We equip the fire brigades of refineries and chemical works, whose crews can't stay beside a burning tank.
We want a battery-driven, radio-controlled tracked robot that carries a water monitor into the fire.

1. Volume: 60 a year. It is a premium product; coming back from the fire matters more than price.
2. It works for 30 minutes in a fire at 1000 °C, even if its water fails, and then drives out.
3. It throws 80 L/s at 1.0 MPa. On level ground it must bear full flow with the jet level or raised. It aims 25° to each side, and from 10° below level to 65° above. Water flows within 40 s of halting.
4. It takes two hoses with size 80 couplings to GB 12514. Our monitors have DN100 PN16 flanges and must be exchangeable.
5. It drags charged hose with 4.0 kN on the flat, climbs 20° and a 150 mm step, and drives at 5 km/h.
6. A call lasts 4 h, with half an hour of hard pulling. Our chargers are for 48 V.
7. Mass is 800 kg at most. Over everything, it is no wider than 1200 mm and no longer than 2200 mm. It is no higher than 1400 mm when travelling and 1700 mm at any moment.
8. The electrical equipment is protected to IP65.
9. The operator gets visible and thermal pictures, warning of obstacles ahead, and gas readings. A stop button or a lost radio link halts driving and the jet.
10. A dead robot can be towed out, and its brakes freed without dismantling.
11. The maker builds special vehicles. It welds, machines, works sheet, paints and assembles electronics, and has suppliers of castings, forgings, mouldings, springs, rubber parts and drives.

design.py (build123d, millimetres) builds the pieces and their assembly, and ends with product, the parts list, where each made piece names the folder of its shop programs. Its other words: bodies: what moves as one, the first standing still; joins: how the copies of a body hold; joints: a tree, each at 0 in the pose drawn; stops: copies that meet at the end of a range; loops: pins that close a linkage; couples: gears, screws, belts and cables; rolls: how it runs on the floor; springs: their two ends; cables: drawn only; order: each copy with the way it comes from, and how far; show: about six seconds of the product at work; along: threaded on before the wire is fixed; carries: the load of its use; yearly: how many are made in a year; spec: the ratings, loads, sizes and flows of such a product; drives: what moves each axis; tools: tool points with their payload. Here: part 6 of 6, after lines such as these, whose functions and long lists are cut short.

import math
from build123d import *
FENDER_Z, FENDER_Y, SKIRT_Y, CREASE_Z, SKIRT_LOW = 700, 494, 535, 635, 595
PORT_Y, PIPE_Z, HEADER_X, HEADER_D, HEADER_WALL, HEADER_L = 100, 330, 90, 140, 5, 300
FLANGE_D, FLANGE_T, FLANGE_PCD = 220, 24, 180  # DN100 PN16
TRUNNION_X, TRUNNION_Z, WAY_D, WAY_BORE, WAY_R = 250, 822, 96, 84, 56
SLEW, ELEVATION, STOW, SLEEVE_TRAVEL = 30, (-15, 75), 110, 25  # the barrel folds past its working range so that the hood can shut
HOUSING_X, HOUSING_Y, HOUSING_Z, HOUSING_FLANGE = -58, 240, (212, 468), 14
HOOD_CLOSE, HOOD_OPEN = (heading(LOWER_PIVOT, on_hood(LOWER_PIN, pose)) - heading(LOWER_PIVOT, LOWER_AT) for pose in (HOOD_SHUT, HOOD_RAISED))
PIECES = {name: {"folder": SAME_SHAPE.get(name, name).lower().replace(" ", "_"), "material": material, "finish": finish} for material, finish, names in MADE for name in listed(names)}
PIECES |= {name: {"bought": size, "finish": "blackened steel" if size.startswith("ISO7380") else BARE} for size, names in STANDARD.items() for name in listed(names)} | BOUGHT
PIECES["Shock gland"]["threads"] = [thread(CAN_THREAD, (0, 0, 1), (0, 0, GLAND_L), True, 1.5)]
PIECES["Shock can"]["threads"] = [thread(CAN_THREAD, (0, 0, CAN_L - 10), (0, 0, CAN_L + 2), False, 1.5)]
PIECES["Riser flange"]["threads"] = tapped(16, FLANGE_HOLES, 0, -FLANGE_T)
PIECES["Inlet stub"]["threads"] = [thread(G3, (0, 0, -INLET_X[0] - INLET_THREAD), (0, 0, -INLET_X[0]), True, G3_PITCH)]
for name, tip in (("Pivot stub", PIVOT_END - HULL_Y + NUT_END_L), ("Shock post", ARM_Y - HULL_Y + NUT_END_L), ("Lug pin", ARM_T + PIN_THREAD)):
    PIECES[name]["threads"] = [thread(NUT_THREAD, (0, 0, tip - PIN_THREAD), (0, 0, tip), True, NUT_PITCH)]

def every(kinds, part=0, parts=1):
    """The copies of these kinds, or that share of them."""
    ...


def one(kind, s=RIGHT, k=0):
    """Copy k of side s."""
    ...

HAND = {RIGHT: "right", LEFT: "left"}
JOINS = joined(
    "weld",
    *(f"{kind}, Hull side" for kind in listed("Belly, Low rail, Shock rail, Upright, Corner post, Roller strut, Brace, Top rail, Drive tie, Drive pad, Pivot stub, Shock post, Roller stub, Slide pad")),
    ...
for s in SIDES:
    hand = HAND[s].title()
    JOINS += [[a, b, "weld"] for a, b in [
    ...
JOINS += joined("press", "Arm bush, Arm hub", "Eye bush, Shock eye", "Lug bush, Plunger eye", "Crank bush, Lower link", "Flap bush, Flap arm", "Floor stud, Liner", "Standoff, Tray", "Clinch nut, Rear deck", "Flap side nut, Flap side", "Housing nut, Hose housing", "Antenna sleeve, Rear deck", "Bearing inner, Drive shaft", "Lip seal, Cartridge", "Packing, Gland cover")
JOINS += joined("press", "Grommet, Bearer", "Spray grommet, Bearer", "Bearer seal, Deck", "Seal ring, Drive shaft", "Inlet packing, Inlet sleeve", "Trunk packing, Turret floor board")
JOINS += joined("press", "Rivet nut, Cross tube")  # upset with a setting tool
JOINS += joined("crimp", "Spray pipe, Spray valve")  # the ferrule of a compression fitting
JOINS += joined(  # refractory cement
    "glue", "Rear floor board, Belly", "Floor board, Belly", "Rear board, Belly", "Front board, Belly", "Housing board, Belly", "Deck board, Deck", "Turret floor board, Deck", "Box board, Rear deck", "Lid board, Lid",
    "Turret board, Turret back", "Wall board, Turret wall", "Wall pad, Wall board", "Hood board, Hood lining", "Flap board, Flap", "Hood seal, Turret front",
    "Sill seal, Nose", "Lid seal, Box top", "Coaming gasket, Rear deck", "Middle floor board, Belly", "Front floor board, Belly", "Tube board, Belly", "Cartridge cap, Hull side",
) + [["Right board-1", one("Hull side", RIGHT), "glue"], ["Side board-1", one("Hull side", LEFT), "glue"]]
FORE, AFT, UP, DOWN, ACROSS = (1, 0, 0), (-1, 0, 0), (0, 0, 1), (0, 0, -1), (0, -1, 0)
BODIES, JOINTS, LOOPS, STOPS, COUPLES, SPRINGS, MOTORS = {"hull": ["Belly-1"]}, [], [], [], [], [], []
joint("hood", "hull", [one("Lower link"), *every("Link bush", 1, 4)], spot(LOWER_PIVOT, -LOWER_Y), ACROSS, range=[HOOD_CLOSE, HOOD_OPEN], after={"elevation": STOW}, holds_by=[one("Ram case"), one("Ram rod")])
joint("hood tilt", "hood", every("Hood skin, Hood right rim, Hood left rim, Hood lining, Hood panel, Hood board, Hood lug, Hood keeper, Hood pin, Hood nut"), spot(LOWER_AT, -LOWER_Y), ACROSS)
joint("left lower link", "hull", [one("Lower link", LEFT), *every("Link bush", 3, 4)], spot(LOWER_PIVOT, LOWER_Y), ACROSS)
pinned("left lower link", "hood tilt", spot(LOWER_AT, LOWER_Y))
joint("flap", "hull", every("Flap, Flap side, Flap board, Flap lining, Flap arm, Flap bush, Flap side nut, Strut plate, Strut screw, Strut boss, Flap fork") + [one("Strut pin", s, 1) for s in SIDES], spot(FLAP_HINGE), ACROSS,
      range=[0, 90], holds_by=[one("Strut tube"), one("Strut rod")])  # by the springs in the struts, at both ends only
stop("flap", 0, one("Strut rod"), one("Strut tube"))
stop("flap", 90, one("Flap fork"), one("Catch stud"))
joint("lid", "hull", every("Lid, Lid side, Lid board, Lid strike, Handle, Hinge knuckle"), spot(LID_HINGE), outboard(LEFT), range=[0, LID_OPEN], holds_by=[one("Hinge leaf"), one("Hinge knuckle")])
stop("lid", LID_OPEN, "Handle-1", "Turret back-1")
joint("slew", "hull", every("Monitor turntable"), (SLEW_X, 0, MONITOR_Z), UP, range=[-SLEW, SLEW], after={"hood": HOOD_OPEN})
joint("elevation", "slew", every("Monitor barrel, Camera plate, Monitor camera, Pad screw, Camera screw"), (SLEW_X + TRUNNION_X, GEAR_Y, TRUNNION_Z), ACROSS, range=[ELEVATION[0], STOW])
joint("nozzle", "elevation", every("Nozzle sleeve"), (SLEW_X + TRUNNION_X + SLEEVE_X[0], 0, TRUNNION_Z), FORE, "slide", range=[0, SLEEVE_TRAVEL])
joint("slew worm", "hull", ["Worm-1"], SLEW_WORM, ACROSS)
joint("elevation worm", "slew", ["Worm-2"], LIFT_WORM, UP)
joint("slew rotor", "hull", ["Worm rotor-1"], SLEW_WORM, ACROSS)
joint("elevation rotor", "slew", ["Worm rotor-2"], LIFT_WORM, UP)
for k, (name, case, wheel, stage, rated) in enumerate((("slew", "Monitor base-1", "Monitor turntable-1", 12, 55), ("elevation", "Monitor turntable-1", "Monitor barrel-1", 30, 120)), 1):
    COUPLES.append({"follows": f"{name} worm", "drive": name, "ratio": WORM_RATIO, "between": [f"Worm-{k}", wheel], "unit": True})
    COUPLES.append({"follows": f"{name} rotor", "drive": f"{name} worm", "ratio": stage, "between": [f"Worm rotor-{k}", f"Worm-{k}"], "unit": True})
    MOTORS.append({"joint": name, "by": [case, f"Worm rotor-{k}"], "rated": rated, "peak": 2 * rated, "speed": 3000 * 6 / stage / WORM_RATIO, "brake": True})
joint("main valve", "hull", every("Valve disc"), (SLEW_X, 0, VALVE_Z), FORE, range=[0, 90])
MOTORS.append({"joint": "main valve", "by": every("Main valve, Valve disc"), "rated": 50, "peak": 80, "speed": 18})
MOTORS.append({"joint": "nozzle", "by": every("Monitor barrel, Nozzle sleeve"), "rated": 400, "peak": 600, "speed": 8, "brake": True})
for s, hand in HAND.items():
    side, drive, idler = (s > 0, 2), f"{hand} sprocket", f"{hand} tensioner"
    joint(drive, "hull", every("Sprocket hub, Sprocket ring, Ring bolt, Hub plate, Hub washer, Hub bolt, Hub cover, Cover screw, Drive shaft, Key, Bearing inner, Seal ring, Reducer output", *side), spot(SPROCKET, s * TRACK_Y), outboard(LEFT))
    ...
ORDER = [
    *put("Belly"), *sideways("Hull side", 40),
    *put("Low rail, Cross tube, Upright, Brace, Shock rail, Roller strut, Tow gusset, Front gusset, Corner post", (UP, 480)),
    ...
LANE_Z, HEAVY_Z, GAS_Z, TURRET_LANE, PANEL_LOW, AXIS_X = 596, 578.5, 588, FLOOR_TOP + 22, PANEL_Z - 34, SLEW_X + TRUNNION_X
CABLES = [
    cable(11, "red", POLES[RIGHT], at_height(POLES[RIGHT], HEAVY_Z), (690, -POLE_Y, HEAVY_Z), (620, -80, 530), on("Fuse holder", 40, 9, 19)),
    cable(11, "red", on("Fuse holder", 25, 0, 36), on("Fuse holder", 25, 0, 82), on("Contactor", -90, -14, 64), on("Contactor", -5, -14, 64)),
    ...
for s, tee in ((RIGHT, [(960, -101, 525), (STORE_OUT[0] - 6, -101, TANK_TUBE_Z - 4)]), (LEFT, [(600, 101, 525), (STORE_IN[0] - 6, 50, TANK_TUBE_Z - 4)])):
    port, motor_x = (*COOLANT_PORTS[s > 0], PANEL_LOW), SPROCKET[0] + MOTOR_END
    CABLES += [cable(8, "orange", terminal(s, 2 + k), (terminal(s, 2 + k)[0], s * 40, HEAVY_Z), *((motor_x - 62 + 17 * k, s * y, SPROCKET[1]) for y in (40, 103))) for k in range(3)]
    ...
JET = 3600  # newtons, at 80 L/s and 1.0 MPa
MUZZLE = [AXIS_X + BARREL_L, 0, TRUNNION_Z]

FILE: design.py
product = {
    "name": "Tracked firefighting robot",
    "yearly": 60,
    "pieces": PIECES, "bodies": BODIES, "joins": JOINS, "joints": JOINTS, "stops": STOPS, "loops": LOOPS, "couples": COUPLES, "springs": SPRINGS, "drives": MOTORS,
    "rolls": {"along": list(FORE), "wheels": [[f"{hand} sprocket", one("Sprocket ring", s)] for s, hand in HAND.items()]},
    "tools": [{"on": "Monitor barrel-1", "at": MUZZLE, "payload_kg": 2}],  # the water that stands in the barrel
    "carries": [{"on": ["Monitor barrel-1"], "newtons": JET, "way": list(AFT)}, {"on": every("Tow lug")[::2], "newtons": 4000, "way": list(AFT)}, {"on": every("Tow lug")[1::2], "newtons": 4000, "way": list(FORE)}],
    "cables": CABLES, "order": ORDER,
    "spec": {
        "grams": 800000,
        "size": [None, 2 * SKIRT_Y, None], "volts": 48, "watts": 8400, "ip": 65, "run_hours": 4,  # IP65 holds for the equipment bay; the turret drains, and its motors and actuators are IP65 themselves
        "mates": [["Riser flange-1", f"PCD {FLANGE_PCD}"], ["Inlet stub-1", "G3"]],
        "loads": [{"in": "Header-1", "bar": 10}, {"in": "Main pipe-1", "bar": 10}],
        # the bore is the ball that passes clapper and nozzle baffle; the pipes are 76 to 108 inside
        "flows": [{"of": "water", "bar": 10, "in": [HOUSING_X + 4, -PORT_Y, PIPE_Z + 18], "out": [AXIS_X + 255, 0, TRUNNION_Z + 28], "open": {"main valve": 90}, "shut": {"main valve": 0}, "bore": 20}],
    },
    "show": [
        {"move": {"roll": 600, "hood": HOOD_OPEN}, "seconds": 1.8},
        {"move": {"slew": 25, "elevation": 20, "nozzle": SLEEVE_TRAVEL, "main valve": 90}, "seconds": 1.2},
        {"move": {"slew": -25}, "seconds": 1.4},
        {"move": {"slew": 0, "elevation": 60, "nozzle": 0}, "seconds": 1.4},
    ],
}
